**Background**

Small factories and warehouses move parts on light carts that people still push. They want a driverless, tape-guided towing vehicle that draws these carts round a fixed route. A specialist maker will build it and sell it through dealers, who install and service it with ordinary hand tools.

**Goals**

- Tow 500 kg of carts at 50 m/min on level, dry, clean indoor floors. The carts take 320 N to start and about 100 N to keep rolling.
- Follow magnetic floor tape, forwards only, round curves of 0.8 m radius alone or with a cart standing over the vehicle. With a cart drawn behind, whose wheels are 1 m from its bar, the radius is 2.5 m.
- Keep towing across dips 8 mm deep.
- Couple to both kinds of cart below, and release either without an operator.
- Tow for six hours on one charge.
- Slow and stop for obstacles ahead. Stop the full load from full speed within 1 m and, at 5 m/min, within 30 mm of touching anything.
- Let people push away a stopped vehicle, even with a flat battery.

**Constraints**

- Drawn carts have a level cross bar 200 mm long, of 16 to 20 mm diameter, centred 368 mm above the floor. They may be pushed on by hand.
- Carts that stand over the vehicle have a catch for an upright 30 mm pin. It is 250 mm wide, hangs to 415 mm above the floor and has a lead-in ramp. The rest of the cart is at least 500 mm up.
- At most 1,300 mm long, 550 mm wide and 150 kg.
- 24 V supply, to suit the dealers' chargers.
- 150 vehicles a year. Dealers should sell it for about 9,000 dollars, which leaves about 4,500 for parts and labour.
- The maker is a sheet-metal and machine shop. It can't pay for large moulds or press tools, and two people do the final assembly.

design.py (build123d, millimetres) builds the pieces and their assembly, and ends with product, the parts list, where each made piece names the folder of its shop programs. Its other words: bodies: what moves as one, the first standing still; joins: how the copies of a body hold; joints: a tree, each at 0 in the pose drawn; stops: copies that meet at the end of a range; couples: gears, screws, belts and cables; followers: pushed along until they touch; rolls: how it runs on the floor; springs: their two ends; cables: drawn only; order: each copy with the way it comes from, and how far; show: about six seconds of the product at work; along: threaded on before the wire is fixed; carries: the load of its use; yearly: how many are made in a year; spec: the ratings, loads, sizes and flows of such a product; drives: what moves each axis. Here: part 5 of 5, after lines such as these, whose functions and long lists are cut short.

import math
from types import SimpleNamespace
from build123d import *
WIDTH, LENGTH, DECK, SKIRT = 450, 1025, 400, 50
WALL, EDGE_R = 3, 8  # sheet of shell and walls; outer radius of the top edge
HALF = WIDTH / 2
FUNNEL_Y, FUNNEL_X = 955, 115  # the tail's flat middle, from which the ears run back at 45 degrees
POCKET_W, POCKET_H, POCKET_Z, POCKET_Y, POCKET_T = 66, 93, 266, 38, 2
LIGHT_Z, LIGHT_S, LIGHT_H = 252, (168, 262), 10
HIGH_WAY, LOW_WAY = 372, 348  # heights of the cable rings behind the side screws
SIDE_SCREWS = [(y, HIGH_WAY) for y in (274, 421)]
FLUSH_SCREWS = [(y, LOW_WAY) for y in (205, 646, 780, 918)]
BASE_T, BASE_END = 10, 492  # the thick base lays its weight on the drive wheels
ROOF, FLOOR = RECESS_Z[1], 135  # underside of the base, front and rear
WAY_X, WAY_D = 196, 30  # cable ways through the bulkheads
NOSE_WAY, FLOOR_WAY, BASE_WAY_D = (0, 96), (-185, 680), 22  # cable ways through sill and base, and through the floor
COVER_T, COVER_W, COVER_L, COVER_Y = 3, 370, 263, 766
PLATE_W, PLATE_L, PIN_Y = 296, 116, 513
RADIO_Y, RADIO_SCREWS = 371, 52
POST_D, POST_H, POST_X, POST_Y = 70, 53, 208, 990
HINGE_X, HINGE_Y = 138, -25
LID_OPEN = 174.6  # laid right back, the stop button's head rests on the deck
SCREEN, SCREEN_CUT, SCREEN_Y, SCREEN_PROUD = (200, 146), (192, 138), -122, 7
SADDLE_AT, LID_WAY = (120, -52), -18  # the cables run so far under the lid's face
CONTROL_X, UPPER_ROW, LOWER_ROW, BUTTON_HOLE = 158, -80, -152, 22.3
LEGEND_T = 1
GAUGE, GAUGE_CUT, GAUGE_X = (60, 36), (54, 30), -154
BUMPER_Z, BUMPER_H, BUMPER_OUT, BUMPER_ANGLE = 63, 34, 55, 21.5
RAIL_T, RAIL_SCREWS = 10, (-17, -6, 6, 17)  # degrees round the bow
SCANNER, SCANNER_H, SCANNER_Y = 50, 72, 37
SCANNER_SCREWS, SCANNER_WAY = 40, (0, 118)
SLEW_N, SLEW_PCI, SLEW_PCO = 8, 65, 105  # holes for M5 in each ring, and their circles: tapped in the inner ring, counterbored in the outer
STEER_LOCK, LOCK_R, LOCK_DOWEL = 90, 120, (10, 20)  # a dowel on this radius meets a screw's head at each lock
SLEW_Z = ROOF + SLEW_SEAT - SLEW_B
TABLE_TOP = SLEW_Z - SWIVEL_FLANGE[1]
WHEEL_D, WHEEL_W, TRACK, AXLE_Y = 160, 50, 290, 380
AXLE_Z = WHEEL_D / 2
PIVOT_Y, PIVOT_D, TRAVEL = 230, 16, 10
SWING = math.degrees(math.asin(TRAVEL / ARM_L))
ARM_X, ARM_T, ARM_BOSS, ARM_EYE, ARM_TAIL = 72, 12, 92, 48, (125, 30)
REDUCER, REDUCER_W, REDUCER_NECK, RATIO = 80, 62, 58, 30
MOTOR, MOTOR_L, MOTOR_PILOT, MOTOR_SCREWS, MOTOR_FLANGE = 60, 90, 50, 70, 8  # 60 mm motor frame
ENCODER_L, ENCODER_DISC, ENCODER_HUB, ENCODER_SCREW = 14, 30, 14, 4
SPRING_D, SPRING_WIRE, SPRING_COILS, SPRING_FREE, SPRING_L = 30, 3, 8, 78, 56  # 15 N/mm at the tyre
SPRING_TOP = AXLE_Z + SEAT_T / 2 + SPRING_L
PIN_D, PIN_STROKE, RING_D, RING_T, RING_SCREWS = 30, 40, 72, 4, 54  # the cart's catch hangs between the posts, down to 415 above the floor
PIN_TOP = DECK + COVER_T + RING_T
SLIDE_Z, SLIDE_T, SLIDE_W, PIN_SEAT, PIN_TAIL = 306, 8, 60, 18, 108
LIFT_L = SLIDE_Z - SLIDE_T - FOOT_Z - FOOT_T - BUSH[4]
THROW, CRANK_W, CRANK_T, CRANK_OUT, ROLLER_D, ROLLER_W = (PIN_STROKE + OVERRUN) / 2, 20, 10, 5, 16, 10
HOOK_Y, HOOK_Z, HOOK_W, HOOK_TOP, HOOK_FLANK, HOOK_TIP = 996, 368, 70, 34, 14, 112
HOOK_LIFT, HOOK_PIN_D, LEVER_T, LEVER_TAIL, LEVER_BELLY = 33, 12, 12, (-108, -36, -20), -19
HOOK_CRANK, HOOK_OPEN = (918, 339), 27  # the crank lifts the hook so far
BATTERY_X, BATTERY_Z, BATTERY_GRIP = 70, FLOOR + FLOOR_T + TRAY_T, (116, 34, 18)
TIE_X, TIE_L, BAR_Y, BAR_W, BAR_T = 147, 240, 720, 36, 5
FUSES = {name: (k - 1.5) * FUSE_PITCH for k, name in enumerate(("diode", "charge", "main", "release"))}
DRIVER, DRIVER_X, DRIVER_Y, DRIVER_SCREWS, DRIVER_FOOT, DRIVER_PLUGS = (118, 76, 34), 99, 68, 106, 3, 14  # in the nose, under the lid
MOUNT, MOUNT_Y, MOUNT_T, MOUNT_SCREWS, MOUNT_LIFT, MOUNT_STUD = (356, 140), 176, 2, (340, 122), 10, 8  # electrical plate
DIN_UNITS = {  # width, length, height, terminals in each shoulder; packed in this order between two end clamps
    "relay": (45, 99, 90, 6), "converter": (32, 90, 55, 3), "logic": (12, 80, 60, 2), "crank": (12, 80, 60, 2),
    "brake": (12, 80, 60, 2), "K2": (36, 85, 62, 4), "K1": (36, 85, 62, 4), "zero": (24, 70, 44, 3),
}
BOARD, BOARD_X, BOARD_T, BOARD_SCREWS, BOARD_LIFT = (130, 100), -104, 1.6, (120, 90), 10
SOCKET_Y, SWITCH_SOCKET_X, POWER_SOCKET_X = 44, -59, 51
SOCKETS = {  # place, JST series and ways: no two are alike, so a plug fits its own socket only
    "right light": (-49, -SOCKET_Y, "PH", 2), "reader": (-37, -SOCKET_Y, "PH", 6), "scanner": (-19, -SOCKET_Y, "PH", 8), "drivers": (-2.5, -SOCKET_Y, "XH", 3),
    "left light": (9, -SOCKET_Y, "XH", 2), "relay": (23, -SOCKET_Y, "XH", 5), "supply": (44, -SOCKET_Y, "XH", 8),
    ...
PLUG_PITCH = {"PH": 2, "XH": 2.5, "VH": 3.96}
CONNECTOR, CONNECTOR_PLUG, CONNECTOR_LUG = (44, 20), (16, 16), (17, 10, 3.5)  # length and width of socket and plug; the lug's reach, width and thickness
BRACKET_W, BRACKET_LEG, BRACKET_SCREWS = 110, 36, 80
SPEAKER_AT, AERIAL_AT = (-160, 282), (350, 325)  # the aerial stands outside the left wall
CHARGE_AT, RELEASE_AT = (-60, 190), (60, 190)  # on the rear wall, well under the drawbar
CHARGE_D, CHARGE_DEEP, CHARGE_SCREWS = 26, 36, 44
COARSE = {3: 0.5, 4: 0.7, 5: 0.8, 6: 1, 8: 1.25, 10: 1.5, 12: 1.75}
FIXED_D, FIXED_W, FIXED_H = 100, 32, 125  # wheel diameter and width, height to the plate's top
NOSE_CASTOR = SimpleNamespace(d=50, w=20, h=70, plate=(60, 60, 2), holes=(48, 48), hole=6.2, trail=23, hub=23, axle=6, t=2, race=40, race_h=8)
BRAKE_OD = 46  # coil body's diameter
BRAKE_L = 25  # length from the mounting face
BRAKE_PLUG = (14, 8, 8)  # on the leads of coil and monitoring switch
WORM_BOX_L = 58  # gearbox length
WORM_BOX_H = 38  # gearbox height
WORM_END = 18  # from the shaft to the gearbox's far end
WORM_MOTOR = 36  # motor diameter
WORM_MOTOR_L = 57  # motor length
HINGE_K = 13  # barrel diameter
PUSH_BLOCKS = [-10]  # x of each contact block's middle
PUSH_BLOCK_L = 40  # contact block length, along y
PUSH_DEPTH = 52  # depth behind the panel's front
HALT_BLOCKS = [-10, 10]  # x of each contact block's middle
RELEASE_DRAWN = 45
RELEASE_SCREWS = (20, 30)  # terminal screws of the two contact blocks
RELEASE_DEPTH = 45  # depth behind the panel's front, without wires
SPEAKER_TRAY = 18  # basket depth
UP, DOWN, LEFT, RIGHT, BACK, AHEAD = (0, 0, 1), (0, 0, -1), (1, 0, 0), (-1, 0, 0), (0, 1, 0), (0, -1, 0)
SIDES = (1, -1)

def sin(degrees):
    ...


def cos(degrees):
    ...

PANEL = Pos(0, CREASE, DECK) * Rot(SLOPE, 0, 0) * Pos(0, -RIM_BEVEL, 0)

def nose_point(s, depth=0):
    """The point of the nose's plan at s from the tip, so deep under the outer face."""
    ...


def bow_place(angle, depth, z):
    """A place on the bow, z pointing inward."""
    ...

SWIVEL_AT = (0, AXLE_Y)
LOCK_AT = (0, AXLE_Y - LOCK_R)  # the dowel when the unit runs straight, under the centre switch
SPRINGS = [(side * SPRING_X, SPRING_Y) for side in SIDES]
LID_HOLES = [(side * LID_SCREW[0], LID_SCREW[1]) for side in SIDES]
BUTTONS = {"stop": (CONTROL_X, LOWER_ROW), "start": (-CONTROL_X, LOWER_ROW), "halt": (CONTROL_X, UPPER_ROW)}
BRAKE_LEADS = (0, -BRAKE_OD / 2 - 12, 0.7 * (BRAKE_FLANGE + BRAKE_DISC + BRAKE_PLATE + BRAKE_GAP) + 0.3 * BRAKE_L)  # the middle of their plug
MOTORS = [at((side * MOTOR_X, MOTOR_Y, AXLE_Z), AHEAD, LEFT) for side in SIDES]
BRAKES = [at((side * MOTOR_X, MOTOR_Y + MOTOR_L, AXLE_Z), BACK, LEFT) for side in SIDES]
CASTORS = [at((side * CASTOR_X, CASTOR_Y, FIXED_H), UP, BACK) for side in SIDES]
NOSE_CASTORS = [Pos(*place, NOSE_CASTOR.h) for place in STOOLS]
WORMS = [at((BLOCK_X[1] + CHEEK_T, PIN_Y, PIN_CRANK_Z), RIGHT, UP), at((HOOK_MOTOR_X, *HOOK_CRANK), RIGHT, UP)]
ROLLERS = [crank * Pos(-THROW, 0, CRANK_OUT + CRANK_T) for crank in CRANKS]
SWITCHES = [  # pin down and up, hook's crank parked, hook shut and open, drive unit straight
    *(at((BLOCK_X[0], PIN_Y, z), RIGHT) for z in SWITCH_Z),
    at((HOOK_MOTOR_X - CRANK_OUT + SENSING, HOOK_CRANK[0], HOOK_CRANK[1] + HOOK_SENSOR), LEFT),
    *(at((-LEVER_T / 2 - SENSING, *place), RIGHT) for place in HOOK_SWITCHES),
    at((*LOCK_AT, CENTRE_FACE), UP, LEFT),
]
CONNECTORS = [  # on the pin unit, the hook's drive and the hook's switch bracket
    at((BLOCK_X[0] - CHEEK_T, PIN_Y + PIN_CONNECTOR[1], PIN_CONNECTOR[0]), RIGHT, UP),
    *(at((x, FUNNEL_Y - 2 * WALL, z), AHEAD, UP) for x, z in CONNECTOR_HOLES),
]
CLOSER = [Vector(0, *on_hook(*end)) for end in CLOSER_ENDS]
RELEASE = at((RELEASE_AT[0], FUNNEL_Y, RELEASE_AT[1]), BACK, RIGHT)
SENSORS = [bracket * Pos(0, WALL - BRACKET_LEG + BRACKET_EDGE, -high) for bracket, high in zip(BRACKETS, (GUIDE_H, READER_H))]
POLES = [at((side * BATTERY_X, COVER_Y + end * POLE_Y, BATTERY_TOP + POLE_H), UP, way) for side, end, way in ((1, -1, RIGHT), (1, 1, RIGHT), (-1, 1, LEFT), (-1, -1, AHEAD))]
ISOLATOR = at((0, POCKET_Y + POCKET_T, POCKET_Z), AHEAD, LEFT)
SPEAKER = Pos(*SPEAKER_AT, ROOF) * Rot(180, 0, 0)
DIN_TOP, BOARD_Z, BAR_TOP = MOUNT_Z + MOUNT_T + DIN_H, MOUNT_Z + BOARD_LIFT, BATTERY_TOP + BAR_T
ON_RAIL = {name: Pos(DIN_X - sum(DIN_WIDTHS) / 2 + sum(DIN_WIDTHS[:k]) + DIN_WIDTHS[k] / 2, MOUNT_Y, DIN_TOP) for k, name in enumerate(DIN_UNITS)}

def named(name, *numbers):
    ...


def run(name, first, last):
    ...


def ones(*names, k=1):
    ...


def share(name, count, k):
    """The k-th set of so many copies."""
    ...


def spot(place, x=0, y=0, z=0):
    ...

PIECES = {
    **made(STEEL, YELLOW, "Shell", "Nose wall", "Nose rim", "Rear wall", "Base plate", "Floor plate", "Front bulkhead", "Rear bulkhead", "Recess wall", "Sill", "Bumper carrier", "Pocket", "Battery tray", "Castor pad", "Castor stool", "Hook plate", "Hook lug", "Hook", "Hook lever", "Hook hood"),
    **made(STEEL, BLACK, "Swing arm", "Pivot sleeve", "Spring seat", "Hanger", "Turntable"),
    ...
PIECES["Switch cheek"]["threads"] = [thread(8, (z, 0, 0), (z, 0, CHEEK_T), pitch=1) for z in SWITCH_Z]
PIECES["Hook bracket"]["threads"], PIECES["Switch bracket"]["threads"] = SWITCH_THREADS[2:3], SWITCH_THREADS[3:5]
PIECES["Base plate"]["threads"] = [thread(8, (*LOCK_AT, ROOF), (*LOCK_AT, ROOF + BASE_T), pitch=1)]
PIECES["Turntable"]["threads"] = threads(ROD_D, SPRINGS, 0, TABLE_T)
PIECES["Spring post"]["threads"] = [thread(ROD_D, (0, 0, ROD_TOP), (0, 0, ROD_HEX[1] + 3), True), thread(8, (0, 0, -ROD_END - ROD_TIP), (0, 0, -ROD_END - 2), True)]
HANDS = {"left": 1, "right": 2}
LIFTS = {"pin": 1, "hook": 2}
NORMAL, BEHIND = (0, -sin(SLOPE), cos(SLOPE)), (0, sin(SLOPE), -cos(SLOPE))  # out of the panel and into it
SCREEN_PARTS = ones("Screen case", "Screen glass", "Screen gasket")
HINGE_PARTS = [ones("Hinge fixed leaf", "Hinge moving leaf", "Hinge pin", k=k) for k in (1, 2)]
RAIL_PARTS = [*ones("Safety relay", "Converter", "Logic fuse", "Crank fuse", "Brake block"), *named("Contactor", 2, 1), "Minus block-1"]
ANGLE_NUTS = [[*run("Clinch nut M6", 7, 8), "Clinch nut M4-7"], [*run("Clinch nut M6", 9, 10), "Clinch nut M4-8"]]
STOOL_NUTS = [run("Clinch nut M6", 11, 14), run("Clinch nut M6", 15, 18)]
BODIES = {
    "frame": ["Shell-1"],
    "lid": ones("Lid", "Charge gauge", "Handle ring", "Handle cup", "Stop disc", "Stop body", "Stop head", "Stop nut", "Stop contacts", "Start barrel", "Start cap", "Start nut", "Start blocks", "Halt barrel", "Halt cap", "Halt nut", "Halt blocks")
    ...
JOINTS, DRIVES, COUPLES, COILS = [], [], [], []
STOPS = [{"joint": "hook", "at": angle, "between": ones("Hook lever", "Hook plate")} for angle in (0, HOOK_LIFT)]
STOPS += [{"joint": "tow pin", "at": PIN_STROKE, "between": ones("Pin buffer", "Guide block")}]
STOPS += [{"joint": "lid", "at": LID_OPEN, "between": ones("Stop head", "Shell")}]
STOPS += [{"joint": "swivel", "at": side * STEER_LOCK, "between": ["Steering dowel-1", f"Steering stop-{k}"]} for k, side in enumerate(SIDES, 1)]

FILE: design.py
JOINS = [  # MIG welds, ground flush on the outside of the body
    *([f"{a}-1", f"{b}-1", "weld"] for a, b in (
        ("Nose wall", "Shell"), ("Nose rim", "Nose wall"), ("Nose rim", "Shell"), ("Rear wall", "Shell"), ("Base plate", "Shell"), ("Base plate", "Nose wall"),
        ("Floor plate", "Base plate"), ("Floor plate", "Shell"), ("Floor plate", "Rear wall"), ("Battery tray", "Floor plate"),
        ("Front bulkhead", "Shell"), ("Front bulkhead", "Base plate"), ("Rear bulkhead", "Shell"), ("Rear bulkhead", "Floor plate"),
        ("Recess wall", "Base plate"), ("Sill", "Recess wall"), ("Sill", "Nose wall"), ("Bumper carrier", "Nose wall"), ("Pocket", "Nose wall"), ("Hook lever", "Hook"), ("Hook hood", "Hook plate"))),
    *([f"{piece}-{k}", f"{host}-1", "weld"] for piece, host in (("Castor pad", "Floor plate"), ("Castor stool", "Sill"), ("Hook lug", "Hook plate")) for k in (1, 2)),
    *([copy, host, "press"] for host, pressed in (
        ("Shell-1", run("Clinch nut M6", 1, 4) + run("Clinch nut M4", 1, 4)), ("Rear wall-1", run("Clinch nut M4", 5, 6)), ("Floor plate-1", run("Clinch nut M6", 5, 6)),
        ("Hook bracket-1", ANGLE_NUTS[0]), ("Switch bracket-1", ANGLE_NUTS[1]), ("Castor stool-1", STOOL_NUTS[0]), ("Castor stool-2", STOOL_NUTS[1]),
        ("Electrical plate-1", run("Clinch nut M4", 9, 10) + run("Board standoff", 1, 4)), ("Hanger-1", ["Hanger dowel-1"]), ("Hanger-2", ["Hanger dowel-2"]), ("Turntable-1", ["Steering dowel-1"]),
        ("Guide block-1", ["Guide bush-1", *run("Block dowel", 1, 2)]), ("Foot block-1", ["Foot bush-1", *run("Block dowel", 3, 4)]), ("Tow pin-1", ones("Slide plate", "Pin buffer")), ("Hook lever-1", run("Hook bush", 1, 2)), ("Hook lug-1", ["Hook pin-1"])) for copy in pressed),
    *([*ones("Crank pin", host, k=k), "press"] for host in ("Crank", "Worm shaft") for k in (1, 2)),
    ["Isolator knob-1", "Isolator body-1", "press"],  # the knob clips on the switch's spindle and turns with it
    *([f"Pole cap-{k}", f"Battery-{(k + 1) // 2}", "press"] for k in range(1, 5)),
    *([copy, "Nose wall-1", "glue"] for copy in run("Light lens", 1, 2) + run("Light strip", 1, 2)),  # by acrylic foam tape
    *([copy, "Lid-1", "glue"] for copy in run("Cable saddle", 1, 2)),  # by their own adhesive pads
    *([copy, "Rail-1", "snap"] for copy in RAIL_PARTS),
    *([copy, "Rail-1", "clamp"] for copy in run("End clamp", 1, 2)),
    *([copy, host, "snap"] for host, grommets in (
        ("Front bulkhead-1", run("Bulkhead grommet", 1, 2)), ("Rear bulkhead-1", run("Bulkhead grommet", 3, 4)), ("Base plate-1", ["Base grommet-1"]), ("Floor plate-1", ["Floor grommet-1"]),
        ("Sill-1", ["Sill grommet-1"]), ("Recess wall-1", ["Scanner grommet-1"])) for copy in grommets),
    ["Charge gauge-1", "Lid-1", "snap"],
    ["Hook circlip-1", "Hook pin-1", "snap"],
]


def hinge(name, on, point, axis, **more):
    return {"name": name, "type": "hinge", "on": on, "moves": name, "at": list(point), "axis": list(axis), **more}


JOINTS += [hinge("swivel", "frame", (*SWIVEL_AT, SLEW_Z), UP, range=[-STEER_LOCK, STEER_LOCK])]  # the two wheels steer it by their speeds
for (hand, k), side in zip(HANDS.items(), SIDES):
    arm, wheel, rotor = f"{hand} arm", f"{hand} wheel", f"{hand} rotor"
    BODIES[arm] = (ones("Swing arm", "Pivot sleeve", "Spring seat", "Bearing housing", "Bearing circlip", "Reducer case", "Motor stator", "Brake body", "Brake plate", "Brake leads", "Brake lever", "Encoder case", k=k)
                   + share("Pivot bush", 2, k) + share("Bearing outer ring", 2, k) + share("Housing screw", 4, k) + share("Motor screw", 4, k) + share("Brake screw", 3, k))
    BODIES[wheel] = ones("Axle", "Reducer key", "Wheel key", "Wheel spacer", "Wheel hub", "Tyre", "Wheel washer", "Lock washer", "Wheel screw", "Reducer output", k=k) + share("Bearing inner ring", 2, k)
    BODIES[rotor] = ones("Motor rotor", "Reducer input", "Brake disc", "Encoder disc", "Encoder screw", k=k)
    BODIES[f"{hand} lid screw"] = [f"Lid screw-{k}"]
    JOINTS += [
        hinge(arm, "swivel", (side * ARM_X, PIVOT_Y, AXLE_Z), LEFT, range=[-SWING, SWING]),
        hinge(wheel, arm, (side * TRACK / 2, AXLE_Y, AXLE_Z), LEFT),
        hinge(rotor, arm, spot(MOTORS[k - 1]), AHEAD),
        {**hinge(f"{hand} lid screw", "frame", spot(PANEL, *LID_HOLES[k - 1]), NORMAL), "type": "screw", "pitch": COARSE[4], "range": [0, 12 * 360], "comes_out": True},
    ]
    fork, nose = f"{hand} nose castor", NOSE_CASTORS[k - 1]
    BODIES[fork], BODIES[f"{fork} wheel"], BODIES[f"{hand} castor wheel"] = [f"Nose castor fork-{k}"], [f"Nose castor wheel-{k}"], [f"Castor wheel-{k}"]
    JOINTS += [
        hinge(fork, "frame", spot(nose), UP),
        hinge(f"{fork} wheel", fork, spot(nose, 0, NOSE_CASTOR.trail, NOSE_CASTOR.d / 2 - NOSE_CASTOR.h), LEFT),
        hinge(f"{hand} castor wheel", "frame", spot(CASTORS[k - 1], z=FIXED_D / 2 - FIXED_H), LEFT),
    ]
    STOPS += [{"joint": arm, "at": angle, "between": [f"Spring seat-{k}", f"Stop pad-{pad}"]} for angle, pad in ((SWING, k), (-SWING, k + 2))]
    COILS += [{"copy": f"Wheel spring-{k}", "from": ["swivel", [*SPRINGS[k - 1], SPRING_TOP]], "to": [arm, [*SPRINGS[k - 1], SPRING_TOP - SPRING_L]]}]
    COUPLES += [{"follows": rotor, "drive": wheel, "ratio": side * RATIO, "between": ones("Reducer input", "Reducer output", k=k), "unit": True}]
    # 0.64 N m x 30 x 0.8 = 15 N m; 3000 rpm / 30 = 100 rpm, or 50 m/min
    DRIVES += [{"joint": wheel, "by": ones("Motor stator", "Motor rotor", k=k), "rated": 15, "peak": 30, "speed": 600, "brake": True}]
    JOINS += [
        [*ones("Pivot sleeve", "Swing arm", k=k), "weld"], [*ones("Spring seat", "Swing arm", k=k), "weld"], [*ones("Tyre", "Wheel hub", k=k), "overmould"],
        [*ones("Bearing circlip", "Bearing housing", k=k), "snap"],
        *([copy, f"Pivot sleeve-{k}", "press"] for copy in share("Pivot bush", 2, k)),
        *([copy, f"Axle-{k}", "press"] for copy in share("Bearing inner ring", 2, k)),
        *([copy, f"Spring post-{k}", "press"] for copy in named("Stop pad", k, k + 2)),
        [*ones("Post stop", "Spring post", k=k), "glue"],  # on the hexagon, with retaining compound
    ]

for lift, k in LIFTS.items():
    BODIES[f"{lift} crank"], BODIES[f"{lift} roller"] = ones("Worm shaft", "Crank", "Crank pin", "Roller stud", k=k), [f"Roller-{k}"]
    JOINTS += [hinge(f"{lift} crank", "frame", spot(WORMS[k - 1]), LEFT), hinge(f"{lift} roller", f"{lift} crank", spot(ROLLERS[k - 1], z=ROLLER_W / 2), LEFT)]
    # 30 rpm without load, 24 at its rated torque and 1.5 A, 6.5 A stalled; the worm holds the crank where it stops
    # Letting go under the full pull takes 3.5 N m at the pin and 4 at the hook
    DRIVES += [{"joint": f"{lift} crank", "by": ones("Worm gearbox", "Worm shaft", k=k), "rated": 5, "peak": 8, "speed": 180}]

JOINTS += [
    {**hinge("tow pin", "frame", (0, PIN_Y, PIN_TOP), UP), "type": "slide", "range": [0, PIN_STROKE]},
    hinge("hook", "frame", (0, HOOK_Y, HOOK_Z), LEFT, range=[0, HOOK_LIFT]),
    hinge("release", "frame", spot(RELEASE), BACK, range=[-2 * RELEASE_DRAWN, 0], holds_by=ones("Release handle", "Release barrel")),
    hinge("lid", "frame", spot(PANEL, 0, HINGE_Y, HINGE_K / 2), RIGHT, range=[0, LID_OPEN], holds_by=ones("Hinge moving leaf", "Hinge pin"), after={f"{hand} lid screw": 12 * 360 for hand in HANDS}),
]

COILS += [{"copy": "Pin spring-1", "from": ["frame", [0, PIN_Y, SLIDE_Z - SLIDE_T - LIFT_L]], "to": ["tow pin", [0, PIN_Y, SLIDE_Z - SLIDE_T]]}]
COILS += [{"copy": "Hook spring-1", "from": ["frame", list(CLOSER[0])], "to": ["hook", list(CLOSER[1])]}]
FOLLOWERS = [{"joint": "tow pin", "between": ["Slide plate-1", "Roller-1"], "toward": 1}, {"joint": "hook", "between": ["Hook lever-1", "Roller-2"], "toward": -1}]


# ---- Order of assembly
def put(names, way=None, travel=60):
    names = [names] if isinstance(names, str) else names
    return {"put": names, "from": list(way), "travel": travel} if way else {"put": names}


def bring(names, *moves):
    return {**put(names), "path": [list(move) for move in moves]}


def group(name, *steps):
    return {"group": name, "steps": list(steps)}


def drive_module(hand):
    k = HANDS[hand]
    out, inward = (LEFT, RIGHT) if k == 1 else (RIGHT, LEFT)
    return [
        group(f"{hand} gear motor",
              put(ones("Reducer case", "Reducer output", "Reducer input", k=k)),
              put(ones("Motor stator", "Motor rotor", k=k), BACK), put(share("Motor screw", 4, k), BACK, 110),
              put(ones("Brake body", "Brake plate", "Brake disc", "Brake leads", "Brake lever", k=k), BACK),
              put(f"Encoder disc-{k}", BACK), put(f"Encoder screw-{k}", LEFT, 90), put(f"Encoder case-{k}", BACK), put(share("Brake screw", 3, k), BACK)),
        group(f"{hand} spindle",
              put(f"Axle-{k}"),
              put(ones("Bearing inner ring", "Bearing outer ring", k=2 * k - 1), inward, 100), put(ones("Bearing inner ring", "Bearing outer ring", k=2 * k), out, 100),
              put(f"Bearing housing-{k}", inward, 140), put(f"Bearing circlip-{k}", out, 80), put(f"Wheel spacer-{k}", out, 80), put(ones("Reducer key", "Wheel key", k=k), AHEAD, 20)),
        group(f"{hand} tyre", put(f"Wheel hub-{k}"), put(f"Tyre-{k}", out)),
        group(f"{hand} module",
              put(f"Swing arm-{k}"), put(f"Pivot sleeve-{k}", inward, 90), put(f"Spring seat-{k}", BACK),
              put(f"Pivot bush-{2 * k - 1}", out), put(f"Pivot bush-{2 * k}", inward),
              put(f"@{hand} spindle", out, 100), put(f"@{hand} gear motor", inward, 100), put(share("Housing screw", 4, k), out, 100),
              put(f"@{hand} tyre", out), put(f"Wheel washer-{k}", out), put(f"Lock washer-{k}", out), put(f"Wheel screw-{k}", out)),
    ]


def crank_drive(k):
    """The gear motor goes on its plate, then the crank with its roller on the shaft."""
    return [
        put(ones("Worm gearbox", "Worm motor", "Worm tags", "Worm shaft", k=k), LEFT), put(share("Worm screw", 4, k), RIGHT),
        put(f"Crank-{k}", RIGHT), put(f"Crank pin-{k}", AHEAD, 40), put(ones("Roller stud", "Roller", k=k), RIGHT),
    ]


def connector(k, way):
    return [put(ones("Unit socket", "Unit plug", k=k), way), put(f"Connector screw-{k}", way)]


def cable_rings(name, screws):
    """Each comes in through the panel's or the battery's opening."""
    places = [(side, y) for side in SIDES for y, _ in screws]
    return [bring(f"{name}-{k}", (-side * 110, 0, -20), (0, (MOUNT_Y if y < PIN_Y else COVER_Y) - y, 0), (0, 0, 150)) for k, (side, y) in enumerate(places, 1)]


ORDER = [
    put("Shell-1"), put(run("Clinch nut M6", 1, 4) + run("Clinch nut M4", 1, 4), DOWN, 360),
    *(group(f"stool {k}", put(f"Castor stool-{k}"), put(nuts, UP)) for k, nuts in enumerate(STOOL_NUTS, 1)),
    group("sill", put("Sill-1"), put("@stool 1", DOWN), put("@stool 2", DOWN)),
    group("floor", put("Floor plate-1"), put(run("Clinch nut M6", 5, 6) + run("Castor pad", 1, 2), DOWN), put(ones("Battery tray", "Rear bulkhead"), UP)),
    group("base", put("Base plate-1"), put("@floor", UP), put("Front bulkhead-1", UP), put("Recess wall-1", DOWN), put("@sill", DOWN)),
    put("@base", DOWN, 360),
    group("tail", put("Rear wall-1"), put(run("Clinch nut M4", 5, 6), AHEAD)), put("@tail", BACK, 100),
    group("nose", put("Nose wall-1"), put(ones("Pocket", "Bumper carrier"), BACK, 300)), put("@nose", AHEAD, 300), put("Nose rim-1", UP),
    put(run("Bulkhead grommet", 1, 4) + ["Scanner grommet-1"], BACK, 30), put(ones("Base grommet", "Floor grommet", "Sill grommet"), UP, 30),
    *cable_rings("Cable ring M4", SIDE_SCREWS), *cable_rings("Cable ring M3", FLUSH_SCREWS),
    put(run("Side screw", 1, 2) + run("Flush screw", 1, 4), LEFT), put(run("Side screw", 3, 4) + run("Flush screw", 5, 8), RIGHT),
    *(step for k, side in zip((1, 2), SIDES) for step in (put(f"Light lens-{k}", (side * sin(45), -cos(45), 0)), bring(f"Light strip-{k}", (-side * 80, 80, 0), (0, 0, 200)))),
    bring("Radio-1", (0, 0, -30), (0, MOUNT_Y - RADIO_Y, 0), (0, 0, 90)), put(run("Radio screw", 1, 2), UP),
    put(ones("Speaker frame", "Speaker magnet", "Speaker cone", "Speaker terminals"), DOWN, 180), put(run("Speaker screw", 1, 4), DOWN, 150),
    put("Aerial-1", LEFT), bring("Aerial nut-1", (-110, 0, 0), (0, MOUNT_Y - AERIAL_AT[0], 0), (0, 0, 150)),
    bring("Isolator body-1", (0, 60, 0), (0, 0, 200)), put(run("Isolator screw", 1, 4), AHEAD), put("Isolator knob-1", AHEAD),
    put(ones("Bumper rail", "Bumper edge"), AHEAD), *(put(f"Bumper screw-{k}", (-sin(angle), cos(angle), 0)) for k, angle in enumerate(RAIL_SCREWS, 1)),
    put(ones("Scanner base", "Scanner window", "Scanner lamp"), AHEAD, 80), put(run("Scanner screw", 1, 2), DOWN),
    *(group(unit.lower(), put(f"{bracket}-1"), put(f"{unit}-1", DOWN), put(share("Sensor screw", 2, k), UP)) for k, unit, bracket in ((1, "Guide sensor", "Guide bracket"), (2, "Card reader", "Sensor bracket"))),
    put("@card reader", DOWN, 100), put(run("Bracket screw", 3, 4), DOWN, 110),
    bring(run("Motor driver", 1, 2), (0, 0, 20), (0, 45, 0), (0, 0, 200)), put(run("Driver screw", 1, 4), UP, 210),
    put(ones("Slew outer ring", "Slew inner ring"), DOWN, 160), put(run("Slew screw", 1, SLEW_N) + run("Steering stop", 1, 2) + ["Proximity switch-6"], DOWN, 170),
    bring("Switch nut-6", (0, 0, 30), (0, MOUNT_Y - LOCK_AT[1], 0), (0, 0, 180)),
    *(group(f"post {k}", put(f"Spring post-{k}"), put(f"Post stop-{k}", UP), put(f"Post nut-{k}", UP), put(f"Stop pad-{k}", DOWN, 80)) for k in (1, 2)),
    group("turntable", put("Turntable-1"), put(ones("Swivel hub", "Steering dowel"), UP), put("@post 1", DOWN), put("@post 2", DOWN)),
    put("@turntable", DOWN, 160), put(run("Turntable screw", 1, SLEW_N) + run("Wheel spring", 1, 2), DOWN, 160),
    *drive_module("left"), *drive_module("right"),
    group("axle", put("Pivot shaft-1"), put("Pivot washer-1", LEFT, 110), put("@left module", LEFT, 120), put("@right module", RIGHT, 120),
          put("Hanger-1", LEFT), put("Pivot screw-1", LEFT), put("Hanger-2", RIGHT), put(run("Hanger dowel", 1, 2), UP)),
    put("@axle", DOWN, 170), put(run("Hanger screw", 1, 4), DOWN, 180),
    put(run("Stop pad", 3, 4), DOWN), put(run("Pad washer", 1, 2), DOWN), put(run("Pad nut", 1, 2), DOWN),
    bring("@guide sensor", (0, -64, 0), (0, 0, -170)), put(run("Bracket screw", 1, 2), DOWN, 170),
    *(put(parts, DOWN, 100) for k in (1, 2) for parts in (ones("Castor bracket", "Castor wheel", k=k), ones("Nose castor plate", "Nose castor fork", "Nose castor wheel", k=k))),
    put(run("Castor screw", 1, 8) + run("Nose castor screw", 1, 8), DOWN, 140),
    put(run("Post", 1, 2), UP), put(run("Post screw", 1, 2), DOWN, 370),
    put("Charging socket-1", BACK, 90), put(run("Socket screw", 1, 2), BACK, 90),
    put(ones("Release barrel", "Release handle"), BACK, 90), *(bring(part, (0, COVER_Y - FUNNEL_Y, 0), (0, 0, 260)) for part in ones("Release nut", "Release blocks")),
    group("hook drive", put("Hook bracket-1"), put(ANGLE_NUTS[0], AHEAD), *crank_drive(2), put("Proximity switch-3", LEFT), put("Switch nut-3", LEFT), *connector(2, AHEAD)),
    group("hook switches", put("Switch bracket-1"), put(ANGLE_NUTS[1], AHEAD), put(run("Proximity switch", 4, 5), RIGHT), put(run("Switch nut", 4, 5), RIGHT), *connector(3, AHEAD)),
    *(bring(f"@hook {unit}", (0, COVER_Y - HOOK_CRANK[0], 0), (0, 0, 180)) for unit in ("drive", "switches")), put(run("Hook bracket screw", 1, 2), BACK, 90),
    group("latch", put("Hook lever-1"), put("Hook-1", UP), put("Hook bush-1", LEFT, 40), put("Hook bush-2", RIGHT, 40), put("Spring anchor-1", DOWN)),
    group("clevis",
          put("Hook plate-1"), put(run("Hook lug", 1, 2), BACK), put("Hook hood-1", BACK, 140), put("Spring anchor-2", BACK), put("@latch", BACK, 190),
          put("Hook pin-1", LEFT), put("Hook circlip-1", RIGHT, 20), put("Hook spring-1", BACK, 120)),
    put("@clevis", BACK, 150), put(run("Clevis screw", 1, 4), BACK, 160),
    group("slide", put("Tow pin-1"), put("Slide plate-1", DOWN, 120), put("Pin buffer-1", UP, 110)),
    group("foot", put("Foot block-1"), put("Foot bush-1", UP), put(run("Block dowel", 3, 4), LEFT)),
    group("pin drive", put("Motor cheek-1"), *crank_drive(1)),
    group("pin switches", put("Switch cheek-1"), put(run("Proximity switch", 1, 2), RIGHT), put(run("Switch nut", 1, 2), RIGHT), *connector(1, RIGHT)),
    group("pin unit",
          put("Guide block-1"), put("Guide bush-1", UP), put(run("Block dowel", 1, 2), LEFT), put("Pin plate-1", UP), put("Pin ring-1", UP), put(run("Ring screw", 1, 4), UP),
          put("@slide", DOWN), put("Pin spring-1", DOWN, 110), put("@foot", DOWN),
          put("@pin drive", LEFT, 120), put(run("Cheek screw", 1, 4), LEFT, 120), put("@pin switches", RIGHT, 130), put(run("Cheek screw", 5, 8), RIGHT, 130)),
    put("@pin unit", UP, 210), put(run("Plate screw", 1, 4), UP),
    put(run("Plate standoff", 1, 4), UP, 230),
    group("switchgear",
          put("Electrical plate-1"), put(run("Clinch nut M4", 9, 10) + run("Board standoff", 1, 4), DOWN), put("Rail-1", UP), put(run("Rail screw", 1, 2), UP),
          put("End clamp-2", RIGHT, 30), *(put(unit, UP) for unit in RAIL_PARTS), put("End clamp-1", LEFT, 30), put("Controller board-1", UP), put(run("Board screw", 1, 4), UP)),
    bring("@switchgear", (0, 0, 35), (0, -15, 0), (0, 0, 200)), put(run("Mount screw", 1, 4), UP, 220),
    put(run("Tie rod", 1, 2), UP, 280), put(run("Battery", 1, 2), UP, 270), put("Battery bar-1", UP), put(run("Tie nut", 1, 2) + ones("Main fuse", "Charge fuse", "Charge diode", "Release fuse"), UP),
    put(run("Fuse screw", 1, 8) + run("Cable lug", 1, 4), UP), put(run("Pole screw", 1, 4), UP), put(run("Pole cap", 1, 4), UP),
    put("Battery cover-1", UP), put(run("Cover screw", 1, 4), UP),
    group("panel",
          put("Lid-1"), put(SCREEN_PARTS, NORMAL), put(run("Screen clamp", 1, 2), BEHIND), put(run("Screen screw", 1, 4), BEHIND),
          put(ones("Charge gauge", "Handle ring", "Stop disc") + run("Legend plate", 1, 2), NORMAL), put("Handle cup-1", BEHIND), put(run("Handle screw", 1, 2), NORMAL), put(run("Handle nut", 1, 2), BEHIND),
          put(ones("Stop body", "Stop head"), NORMAL), put(ones("Start barrel", "Start cap"), NORMAL), put(ones("Halt barrel", "Halt cap"), NORMAL),
          put(ones("Stop nut", "Start nut", "Halt nut"), BEHIND), put(ones("Stop contacts", "Start blocks", "Halt blocks"), BEHIND),
          *(put(parts, NORMAL) for parts in HINGE_PARTS), put(run("Leaf screw", 1, 4), NORMAL), put(run("Hinge nut", 1, 4), BEHIND), put(run("Cable saddle", 1, 2), BEHIND)),
    put("@panel", NORMAL, 80), put(run("Hinge screw", 1, 4) + run("Lid screw", 1, 2), NORMAL),
]


# ---- Cables
FRONT, REAR = -1, 1
WALL_WAY = [(LENGTH, LOW_WAY), (500, LOW_WAY), (462, HIGH_WAY), (262, HIGH_WAY), (217, LOW_WAY), (0, LOW_WAY)]  # y and z of the way along a side wall
LANE, DECKS = 5.2, 2.6  # along the right wall the cables lie three abreast, the switches' above the motors'
SWIVEL_WAYS = {"motor": (7, 5), "encoder": (9, -3), "brake": (2.6, -3), "guide": (0, -9)}  # the cables' places in the swivel hub's bore
SWIVEL_LANES = {"motor": (0, 9.3, 306), "encoder": (-5.6, 8.7, 299), "brake": (-9.6, 3.6, 293), "guide": (-10, -1, 287)}  # outward and up in their ring, and the y at which they leave the wall
LANES_BEGIN = 261  # from this y they run straight into that ring


def laid(d, points, body="frame"):
    """A run of straights between these corners, each bent to a radius of 3.2 diameters."""
    points = [Vector(*p) for k, p in enumerate(points) if not k or math.dist(p, points[k - 1]) > 0.01]
    ways = [(b - a).normalized() for a, b in zip(points, points[1:])]
    marks = [(points[0], ways[0])]
    for corner, before, after in zip(points[1:], ways, ways[1:]):
        reach = 3.2 * d * math.tan(math.radians(before.get_angle(after)) / 2)
        marks += [(corner - before * reach, before), (corner + after * reach, after)]
    return [[body, list(point), list(way)] for point, way in [*marks, (points[-1], ways[-1])]]


def cable(d, colour, points, *beyond):
    """It runs along the points on the frame, and after a free loop on along each further body and its points."""
    return {"d": d, "finish": f"{colour} rubber", "through": laid(d, points) + [mark for body, more in beyond for mark in laid(d, more, body)]}


def level(point, z):
    return (*point[:2], z)


def descent(end, z, *before):
    """Across at the height z, and down into a terminal."""
    return [*(level(p, z) for p in (*before, end)), end]


def bridge(start, end, z, *between):
    return [start, *descent(end, z, start, *between)]


def socket(name, pin=0):
    """The pin counts from the socket's middle, along its row."""
    x, y, series, _ = SOCKETS[name]
    dx, dy = (pin * PLUG_PITCH[series] * share for share in ((1, 0) if abs(y) == SOCKET_Y else (0, 1)))
    return (BOARD_X + x + dx, MOUNT_Y + y + dy, BOARD_Z + BOARD_T)


def terminal(name, end, k):
    w, l, h, ways = DIN_UNITS[name]
    return tuple(spot(ON_RAIL[name], (k - (ways - 1) / 2) * w / ways, end * (l - 12) / 2, h - 22))


def plug(side, name, dx=0):
    k = ("encoder", "torque off", "motor", "bus", "plus", "minus").index(name)
    return (side * DRIVER_X + (k - 2.5) * DRIVER_PLUGS + dx, DRIVER_Y + DRIVER[1] / 2 - 7, ROOF + BASE_T + 24)


def stud(name, side, end, z):
    """The straight lead at one of the two studs of a unit on the battery bar, from its case outward."""
    return [(FUSES[name] + side * 15, BAR_Y + end * reach, z) for reach in ((15, 31) if end == REAR else (15, 23))]


def along_wall(x, start, end, lift=0):
    """Forward through the rings and grommets of a side wall, in the lane at x."""
    def height(y):
        return next(z0 + (z1 - z0) * (y - y0) / (y1 - y0) for (y0, z0), (y1, z1) in zip(WALL_WAY, WALL_WAY[1:]) if y1 <= y)

    return [(x, y, height(y) + lift) for y in (start, *(y for y, _ in WALL_WAY if end < y < start), end)]


def by_wall(lead, x, lift, leave, end, z, *between):
    """From the lead's last point across to a wall and up into its lane, forward to the y at which it leaves, and on to a terminal."""
    wall = along_wall(x, lead[-1][1], leave, lift)
    return [*lead, level(wall[0], lead[-1][2]), *wall, *descent(end, z, wall[-1], *between)]


def through_swivel(d, colour, name, side, lead, low, below, *beyond):
    """From the lead up into a ring under the deck, where it is tied; in a long free bow, which takes the steering's twist, down through the hub; and on under the turntable at the height low."""
    way, (out, up, y) = (side * SWIVEL_WAYS[name][0], AXLE_Y + SWIVEL_WAYS[name][1]), SWIVEL_LANES[name]
    x, z = side * (WAY_X + out), HIGH_WAY + up
    bow = Vector(x, y, z) + Vector(way[0] - x, way[1] - y).normalized() * 2.5 * d
    return cable(d, colour, [*lead, level(lead[-1], z - d / 2), (x, LANES_BEGIN, z), (x, y, z), tuple(bow)], ("swivel", [level(way, TABLE_TOP), level(way, low), *below]), *beyond)


def by_base(start, z, y, x, foot):
    """From a driver out to the side wall, and back along the base beside the electrical plate to the foot of its rise."""
    low = ROOF + BASE_T + 3.5
    return [start, level(start, z), (start[0] + math.copysign(20, x), y, z), (x, y, z), (x, 170, low), level(foot, low)]


def drive_cables(side, k):
    arm, brake_end = f"{list(HANDS)[k]} arm", terminal("brake", REAR, 1 - k)
    motor = Vector(spot(MOTORS[k], 0, MOTOR / 2 + 5, 30 - MOTOR_L))
    brake = Vector(spot(BRAKES[k] * Pos(BRAKE_LEADS), -side * BRAKE_PLUG[0] / 2))
    encoder = Vector(spot(BRAKES[k], -side * 7, -BRAKE_OD / 2 - 2, BRAKE_L + ENCODER_L / 2))
    return [
        through_swivel(6, "orange", "motor", side, by_base(plug(side, "motor"), 245, 76, side * 208, (side * 211, 224)), 146, [(side * 22, AXLE_Y + 40, 146)], (arm, [motor - (0, 3, 0), motor])),
        through_swivel(4, "green", "encoder", side, by_base(plug(side, "encoder"), 238, 84, side * 198, (side * 184, 230)), 138, [(side * 9, AXLE_Y + 110, 138)], (arm, [encoder - (side * 3, 0, 0), encoder])),
        through_swivel(3, "grey", "brake", side, [brake_end, level(brake_end, 276), (brake_end[0], 250, 264), (side * 177, 250, 264)], 138, [(side * 2.6, AXLE_Y + 90, 138)], (arm, [brake - (side * 3, 0, 0), brake])),
    ]


def contact(k, end, row, deep=0):
    """Where a wire enters a unit's socket from below (-1), or a cable leaves its plug upward (1)."""
    return tuple(spot(CONNECTORS[k], end * CONNECTOR[0] / 2 + (end > 0) * CONNECTOR_PLUG[0], CONNECTOR_LUG[0] + 4 * row, CONNECTOR[1] / 2 + 4 * deep))


def motor_wire(k, pin, low, *between):
    """One of the two wires of a worm gear motor, soldered to its tag on the bench."""
    tag = spot(WORMS[k], WORM_END - WORM_BOX_L - WORM_MOTOR_L - 8, pin * WORM_MOTOR * 0.33, -WORM_BOX_H / 2)
    return cable(2.5, "red" if pin > 0 else "black", bridge(tag, contact(k, -1, pin), low, *between))


def switch_lead(k, out, low, end):
    """A switch's own lead, cut short and crimped into its unit's socket."""
    return cable(3, "black", [spot(SWITCHES[k], z=32), *bridge(spot(SWITCHES[k], z=out), end, low)])


def service_loop(row):
    """Up from the pin unit's plug, and down in a loop that lets the unit rise clear of the deck before it is unplugged."""
    start = contact(0, 1, row)
    return [start, *((x, start[1], z) for x, z in ((start[0], 340), (-105, 340), (-105, 215)))]


def over_tail(k, deep, z):
    start = contact(k, 1, 0, deep)
    return [start, level(start, z)]


def loom(d, lead, lane, deck, leave, end, z, *between):
    return cable(d, "black" if deck > 0 else "grey", by_wall(lead, lane * LANE - WAY_X, deck * DECKS, leave, end, z, *between))


def lid_cable(d, colour, start, z, x, *on_lid):
    """From a terminal to a loop behind the hinge line, long enough for the lid laid right back, and on along the lid's underside."""
    return cable(d, colour, [start, level(start, z), (x, 234, z), (x, 278, z)], ("lid", [spot(PANEL, *p) for p in ((x, -40, LID_WAY), *on_lid)]))


def button_wire(name, end, pin, z, x):
    """To the screw at one end of the start button's NO block, or of the halt button's NC block."""
    bx, by = BUTTONS[name][0] + (PUSH_BLOCKS if name == "start" else HALT_BLOCKS)[-1], BUTTONS[name][1] + end * (PUSH_BLOCK_L / 2 - 6)
    return lid_cable(1.6, "white" if end > 0 else "brown", socket("buttons", pin), z, x, (x, by + 4, LID_WAY), (x, by, -62), (bx, by, -62), (bx, by, 2 + LEGEND_T - PUSH_DEPTH))


def release_lead(block, end):
    """From a screw of the release selector's NO block (0) or NC block (1) forward."""
    return [tuple(spot(RELEASE, (block - 0.5) * RELEASE_SCREWS[0], end * RELEASE_SCREWS[1] / 2, z - RELEASE_DEPTH)) for z in (2, -17)]


def charge_lead(x, z):
    return [(CHARGE_AT[0] + x, FUNNEL_Y - CHARGE_DEEP - reach, CHARGE_AT[1] + z) for reach in (0, 20)]


def light_wire(side, name, pin):
    x, y = nose_point(side * (LIGHT_S[1] - 10), WALL + 2)
    end, z = socket(name, pin / 2), LIGHT_Z + 2 * pin
    return cable(1.6, "red" if pin > 0 else "black", [(x, y, z), (side * 195, y + 2, z), *descent(end, 232 + 2 * pin, (side * 180, 113), (end[0], 113))])


LUGS = [spot(pole, 28, 0, 4.5) for pole in POLES]
LUG_Z, OVER = LUGS[0][2], BAR_TOP + 20
ISOLATOR_IN, ISOLATOR_OUT = (spot(ISOLATOR, x, 0, -44) for x in (-15, 15))
BUMPER_WAY, DATA_WAY = ((NOSE_WAY[0] + x, NOSE_WAY[1]) for x in (-3, 3))  # two cables share the nose's grommets
BUMPER_END = spot(bow_place(1 - BUMPER_ANGLE, 15, BUMPER_Z))
FEED_Y = 104  # the isolator's cables cross the nose here
GUIDE_END = spot(SENSORS[0], BRACKET_W / 2 + 6)

# Rails
#   24 V battery: two 12 V 70 Ah in series, 40 A main fuse, isolator; 6 mm2.
#   24 V drives: through the first poles of contactors K1 and K2 in series, 25 A peak to each driver; 4 mm2.
#   24 V cranks: 3 A fuse and the second poles of K1 and K2, to the board's motor supply; 1 mm2. The motors run in turn on 1.5 A, 2.4 at their peak;
#     a stall of 6.5 A that the board fails to cut blows the fuse. The board reads the battery's voltage here, and calls for charging at a fifth.
#   24 V logic: 5 A fuse and converter, 4 A, to the safety relay, the brakes and the controller board, which makes 5 V and 3.3 V. They draw 1.9 A.
#   Charging: from the socket through a blocking diode, which keeps its contacts dead, and a 30 A fuse, to behind the main fuse; 4 mm2.
#   Brake release: 3 A fuse, ahead of the isolator. The selector on the rear wall feeds the brakes until it is turned back, and the vehicle can be pushed.
#     With the battery dead, each brake's hand lever, reached under the skirt behind its wheel, latches it open.
# Safety circuit, without the processor
#   Inputs of the relay: stop button (two channels), bumper edge, and one loop through the selector's NC, the socket's plug-detect contact and both hand levers' switches.
#   Outputs: K1 and K2, which cut all four motors; each driver's torque-off input; and the brakes' supply, through the brake block, so that a coasting motor can't hold them open.
#   The cable to each contactor's coil also carries its mirror contact back. The board reads the relay's monitor contact, and can only reset it or make it stop.
#   From 50 m/min with 500 kg of carts the brakes take 0.6 m and the response 0.13 m; from 5 m/min both take 19 mm, of the edge's 25 mm of overtravel.
# Scanner: an obstacle sensor without a safety rating. On its outputs the board slows or stops the train along the tape, and moves off again when the way is clear.
#   Three outputs of the board choose its zone by the route's cards: straight at 50 m/min (slow 2.5 m, stop 1 m), left or right curve at 25 m/min (stop 0.45 m,
#   bent to that side), and station at 5 m/min (stop 0.15 m), where the edge guards the last of the way.
#   Nothing looks backward, so the drivers refuse to travel that way: carts are pushed onto the hook, and the pin couples going forward.
# Drivers and inputs
#   Each wheel's motor and encoder: its own driver, through the swivel hub, like the brakes' and the guide sensor's cables; all seven are robot cable for 360 degrees of twist a metre. The drivers hang on the board's CAN bus.
#   Pin and hook motors (each with a current shunt), lights and speaker: outputs of the board. Six proximity switches, the scanner, start and halt: its inputs.
#   The pin unit and the hook's two brackets are wired on the bench, each to its own connector. The centre switch sets the swivel's angle, which the encoders count on.
#   Guide sensor: CAN. Touchscreen, card reader and radio: RS-485. The gauge reads the battery behind the logic fuse. There is no fan.
CABLES = [
    cable(5, "black", [LUGS[1], LUGS[2]]),
    cable(5, "red", [LUGS[0], (FUSES["main"] - 15, LUGS[0][1], LUG_Z), stud("main", -1, FRONT, LUG_Z)[0]]),
    cable(5, "red", [*stud("main", 1, REAR, OVER), (160, BAR_Y + 31, OVER), *along_wall(WAY_X + 5, 715, 150, 4), (WAY_X + 5, 140, 306), (WAY_X + 5, FEED_Y, 306), (-15, FEED_Y, 306), (-15, FEED_Y, POCKET_Z), ISOLATOR_IN]),
    cable(5, "red", [ISOLATOR_OUT, (15, FEED_Y, POCKET_Z), (terminal("K1", FRONT, 3)[0], FEED_Y, POCKET_Z), *descent(terminal("K1", FRONT, 3), 299, (terminal("K1", FRONT, 3)[0], FEED_Y + 3))]),
    cable(5, "red", bridge(terminal("K1", REAR, 3), terminal("K2", REAR, 3), 306)),
    cable(5, "blue", [LUGS[3], (-BATTERY_X, 625, LUG_Z), (100, 625, LUG_Z), (150, 625, LOW_WAY + 4), *along_wall(WAY_X - 5, 625, 170, 4), *descent(terminal("zero", REAR, 2), 277, (WAY_X - 5, 170))]),
    cable(4.5, "red", bridge(terminal("K2", FRONT, 3), plug(1, "plus"), 289)),
    cable(4.5, "red", bridge(terminal("K2", FRONT, 2), plug(-1, "plus"), 290, (95, 92), (-58, 84))),
    cable(4.5, "blue", bridge(terminal("zero", REAR, 1), plug(1, "minus"), 280, (180, 138))),
    cable(4.5, "blue", bridge(terminal("zero", REAR, 0), plug(-1, "minus"), 318, (160, 90), (-40, 90))),

    cable(4.5, "red", [*stud("main", 1, REAR, LUG_Z), *stud("charge", 1, REAR, LUG_Z)[::-1]]),
    cable(4.5, "red", [*stud("charge", -1, REAR, LUG_Z), *stud("diode", 1, REAR, LUG_Z)[::-1]]),
    cable(4.5, "red", [*stud("diode", -1, REAR, LUG_Z), (-150, BAR_Y + 31, LUG_Z), *descent((-150, *charge_lead(-4.5, 0)[1][1:]), LUG_Z), *charge_lead(-4.5, 0)[::-1]]),
    cable(4.5, "blue", by_wall(charge_lead(4.5, 0), WAY_X, -5, 180, terminal("zero", FRONT, 2), 264)),
    cable(2.5, "red", [*stud("main", 1, FRONT, OVER), *stud("release", -1, FRONT, OVER)[::-1]]),
    cable(2.5, "red", [*stud("release", 1, REAR, LUG_Z), (150, BAR_Y + 31, LUG_Z), *descent((150, *release_lead(0, 1)[1][1:]), LUG_Z), *release_lead(0, 1)[::-1]]),
    cable(2.5, "orange", by_wall(release_lead(0, -1), WAY_X - 6.5, -4, 190, terminal("brake", FRONT, 1), 313)),
    cable(3, "yellow", [*release_lead(1, 1), level(charge_lead(0, 8)[1], CHARGE_AT[1] + 8), charge_lead(0, 8)[0]]),
    cable(3, "yellow", by_wall([*release_lead(1, -1), level(release_lead(1, -1)[1], 152)], WAY_X + 6.5, -4, 185, terminal("relay", REAR, 5), 308, (30, 190))),

    cable(3.6, "red", bridge(terminal("K1", FRONT, 2), terminal("logic", FRONT, 0), 282, *((x, 114) for x in (terminal("K1", FRONT, 2)[0], terminal("logic", FRONT, 0)[0])))),
    cable(3, "red", bridge(terminal("logic", FRONT, 1), terminal("crank", FRONT, 1), 276, (44, 118), (76, 118))),
    cable(2.5, "red", bridge(terminal("crank", REAR, 1), terminal("K1", REAR, 1), 285, (101, 228))),
    cable(2.5, "red", bridge(terminal("K1", FRONT, 1), terminal("K2", FRONT, 1), 275, (115, 124))),
    cable(2.5, "red", bridge(terminal("K2", REAR, 1), socket("motor supply", 0.5), 332)),
    cable(2.5, "blue", bridge(terminal("zero", FRONT, 1), socket("motor supply", -1.5), 309, (150, 168))),
    cable(2.5, "red", bridge(terminal("logic", REAR, 0), terminal("converter", REAR, 1), 272)),
    cable(2.5, "blue", bridge(terminal("zero", FRONT, 0), terminal("converter", REAR, 0), 302, (140, MOUNT_Y), (30, MOUNT_Y))),
    cable(4, "grey", bridge(terminal("converter", FRONT, 1), terminal("relay", FRONT, 3), 319)),
    cable(4, "grey", bridge(terminal("converter", FRONT, 2), socket("supply"), 288, (10, 118), (-40, 118))),
    cable(4, "grey", bridge(terminal("relay", FRONT, 2), socket("relay"), 312)),
    cable(3, "grey", bridge(terminal("relay", FRONT, 4), terminal("K1", FRONT, 0), 310, (26, 156))),
    cable(3, "grey", bridge(terminal("relay", FRONT, 5), terminal("brake", FRONT, 0), 300, (30, 150))),
    cable(3, "grey", bridge(terminal("relay", REAR, 4), terminal("K2", REAR, 0), 320, (42, 202))),
    cable(3, "violet", bridge(socket("drivers"), plug(-1, "bus", -3), 244)),
    cable(3, "violet", bridge(plug(-1, "bus", 3), plug(1, "bus"), 234, (-75, 86), (92, 86))),
    cable(3, "yellow", bridge(terminal("relay", FRONT, 1), plug(-1, "torque off"), 303)),
    cable(3, "yellow", bridge(terminal("relay", REAR, 1), plug(1, "torque off"), 326)),
    *drive_cables(1, 0), *drive_cables(-1, 1),
    through_swivel(4, "black", "guide", -1, [socket("guide"), level(socket("guide"), 244), (-160, 256, 244)], 150, [(GUIDE_END[0], AXLE_Y - 80, 150), level(GUIDE_END, 150), GUIDE_END]),

    cable(3, "black", bridge(spot(SWITCHES[5], z=32), socket("centre switch"), 232, (-40, 250))),

    motor_wire(0, -1, 222, (20, PIN_Y + 15)), motor_wire(0, 1, 222, (30, PIN_Y + 24)), motor_wire(1, -1, 220), motor_wire(1, 1, 220),
    switch_lead(0, 44, 238, contact(0, -1, -1, 1)), switch_lead(1, 52, 230, contact(0, -1, 1, 1)),
    switch_lead(2, 86, 270, contact(1, -1, 0, 1)), switch_lead(3, 100, 262, contact(2, -1, 1, 1)), switch_lead(4, 46, 270, contact(2, -1, -1, 1)),
    loom(4.5, service_loop(-1), 1, -1, 246, socket("pin motor"), 252, (-62, 246)),
    loom(4, service_loop(1), 1, 1, 160, socket("pin switches"), 240),
    loom(4.5, over_tail(1, 0, 389), 0, -1, 238, socket("hook motor"), 272, (-72, 238), (-72, 178)),
    loom(3, over_tail(1, 1.2, 389), 0, 1, 182.5, socket("hook switches", -3), 240),
    loom(4, over_tail(2, -1, 377), -1, 1, 168, socket("hook switches", 1.5), 232),
    loom(4, [spot(SENSORS[1], -BRACKET_W / 2, 0, -16), level(FLOOR_WAY, spot(SENSORS[1], z=-16)[2]), level(FLOOR_WAY, 200), (-WAY_X - LANE, FLOOR_WAY[1], 260)], -1, -1, 194, socket("reader"), 256),
    cable(4, "black", [(DATA_WAY[0], SCANNER_Y + SCANNER / 2, SCANNER_WAY[1]), level(DATA_WAY, SCANNER_WAY[1]), *descent(socket("scanner"), 254, DATA_WAY, (-20, 118), (-100, 118))]),
    cable(3, "black", [spot(bow_place(1 - BUMPER_ANGLE, WALL, BUMPER_Z)), BUMPER_END, level(BUMPER_END, 84), (BUMPER_WAY[0], BUMPER_END[1], 84), level(BUMPER_WAY, 84), *descent(terminal("relay", FRONT, 0), 295, BUMPER_WAY)]),
    *(light_wire(side, f"{hand} light", pin) for hand, side in zip(HANDS, SIDES) for pin in SIDES),
    *(cable(1.6, colour, bridge(spot(SPEAKER, 3 * pin, -22, -SPEAKER_TRAY - 1.5), socket("speaker", pin), 232)) for pin, colour in zip(SIDES, ("red", "black"))),
    cable(4, "black", [(-30, RADIO_Y - 30, DECK - 15), (-30, 320, DECK - 15), (-30, 320, 312), (-80, 310, 312), *descent(socket("radio"), 296, (-100, 292))]),
    cable(3, "black", [(HALF - 12, *AERIAL_AT), (160, *AERIAL_AT), (110, RADIO_Y, DECK - 15), (45, RADIO_Y, DECK - 15)]),
    lid_cable(4, "grey", socket("screen"), 301, -80, (-80, SCREEN_Y + SCREEN_CUT[1] / 2 - 0.5, LID_WAY)),
    lid_cable(4, "yellow", terminal("relay", REAR, 3), 325, 112, (112, -100, LID_WAY), (122, LOWER_ROW + 40, -38), (CONTROL_X - 5, LOWER_ROW + 34, -38), (CONTROL_X - 5, LOWER_ROW + 19, -38)),
    button_wire("start", FRONT, 1.5, 282, -116), button_wire("start", REAR, 0.5, 286, -120), button_wire("halt", FRONT, -1.5, 333, 124), button_wire("halt", REAR, -0.5, 330, 128),
    *(lid_cable(1.6, colour, start, z, x, (x, UPPER_ROW + GAUGE_CUT[1] / 2 - 0.2, LID_WAY)) for colour, start, z, x in (("red", terminal("logic", REAR, 1), 341, -150), ("black", terminal("converter", REAR, 2), 338, -158))),
]


# At rest the springs lay 620 N on the tyres and leave 190 N on the nose castors. The drive's torque on the arms adds half the pull, until the nose castors lift at 200 N.
# The full pull leaves 680 N on the tyres at the hook, 640 N at the pin: with the vehicle's own drag it needs a friction of 0.51 or 0.54, a dry and clean floor.
PULL = 320  # N, to start 500 kg of carts on a level straight; rolling, they take about 100


def steer(angle):
    """The wheels turn against each other, and swivel the drive unit on the spot."""
    return {"swivel": angle, **{f"{hand} wheel": -side * angle * TRACK / WHEEL_D for hand, side in zip(HANDS, SIDES)}}


product = {
    "name": "Tape-guided towing AGV",
    "yearly": 150,
    "pieces": PIECES,
    "bodies": BODIES,
    "joins": JOINS,
    "joints": JOINTS,
    "stops": STOPS,
    "couples": COUPLES,
    "followers": FOLLOWERS,
    "springs": COILS,
    "drives": DRIVES,
    "rolls": {"along": list(AHEAD), "wheels": [[f"{hand} {joint}", f"{piece}-{k}"] for joint, piece in (("wheel", "Tyre"), ("castor wheel", "Castor wheel"), ("nose castor wheel", "Nose castor wheel")) for hand, k in HANDS.items()]},
    "carries": [{"on": [copy], "newtons": PULL, "way": list(BACK)} for copy in ones("Tow pin", "Hook")],
    "cables": CABLES,
    "order": ORDER,
    "show": [
        {"light": True, "seconds": 0.3},
        {"move": steer(45), "seconds": 0.6},
        {"move": steer(-45), "seconds": 0.9},
        {"move": steer(0), "seconds": 0.6},
        {"move": {"pin crank": 180}, "seconds": 1},
        {"move": {"roll": 900}, "seconds": 1.8},
        {"move": {"pin crank": 360}, "seconds": 1},
        {"move": {"hook crank": 180}, "seconds": 1},
        {"move": {"roll": 1200, "hook crank": 360}, "seconds": 1},
    ],
    "spec": {
        "grams": 126000,
        "size": [2 * POST_X + POST_D, BUMPER_OUT + HOOK_Y + HOOK_TIP, DECK + POST_H + 2],
        "volts": 24,
        "watts": 510,  # at full pull and speed
        "run_hours": 6,  # at the 200 W of towing without a halt: two thirds of the battery
    },
}
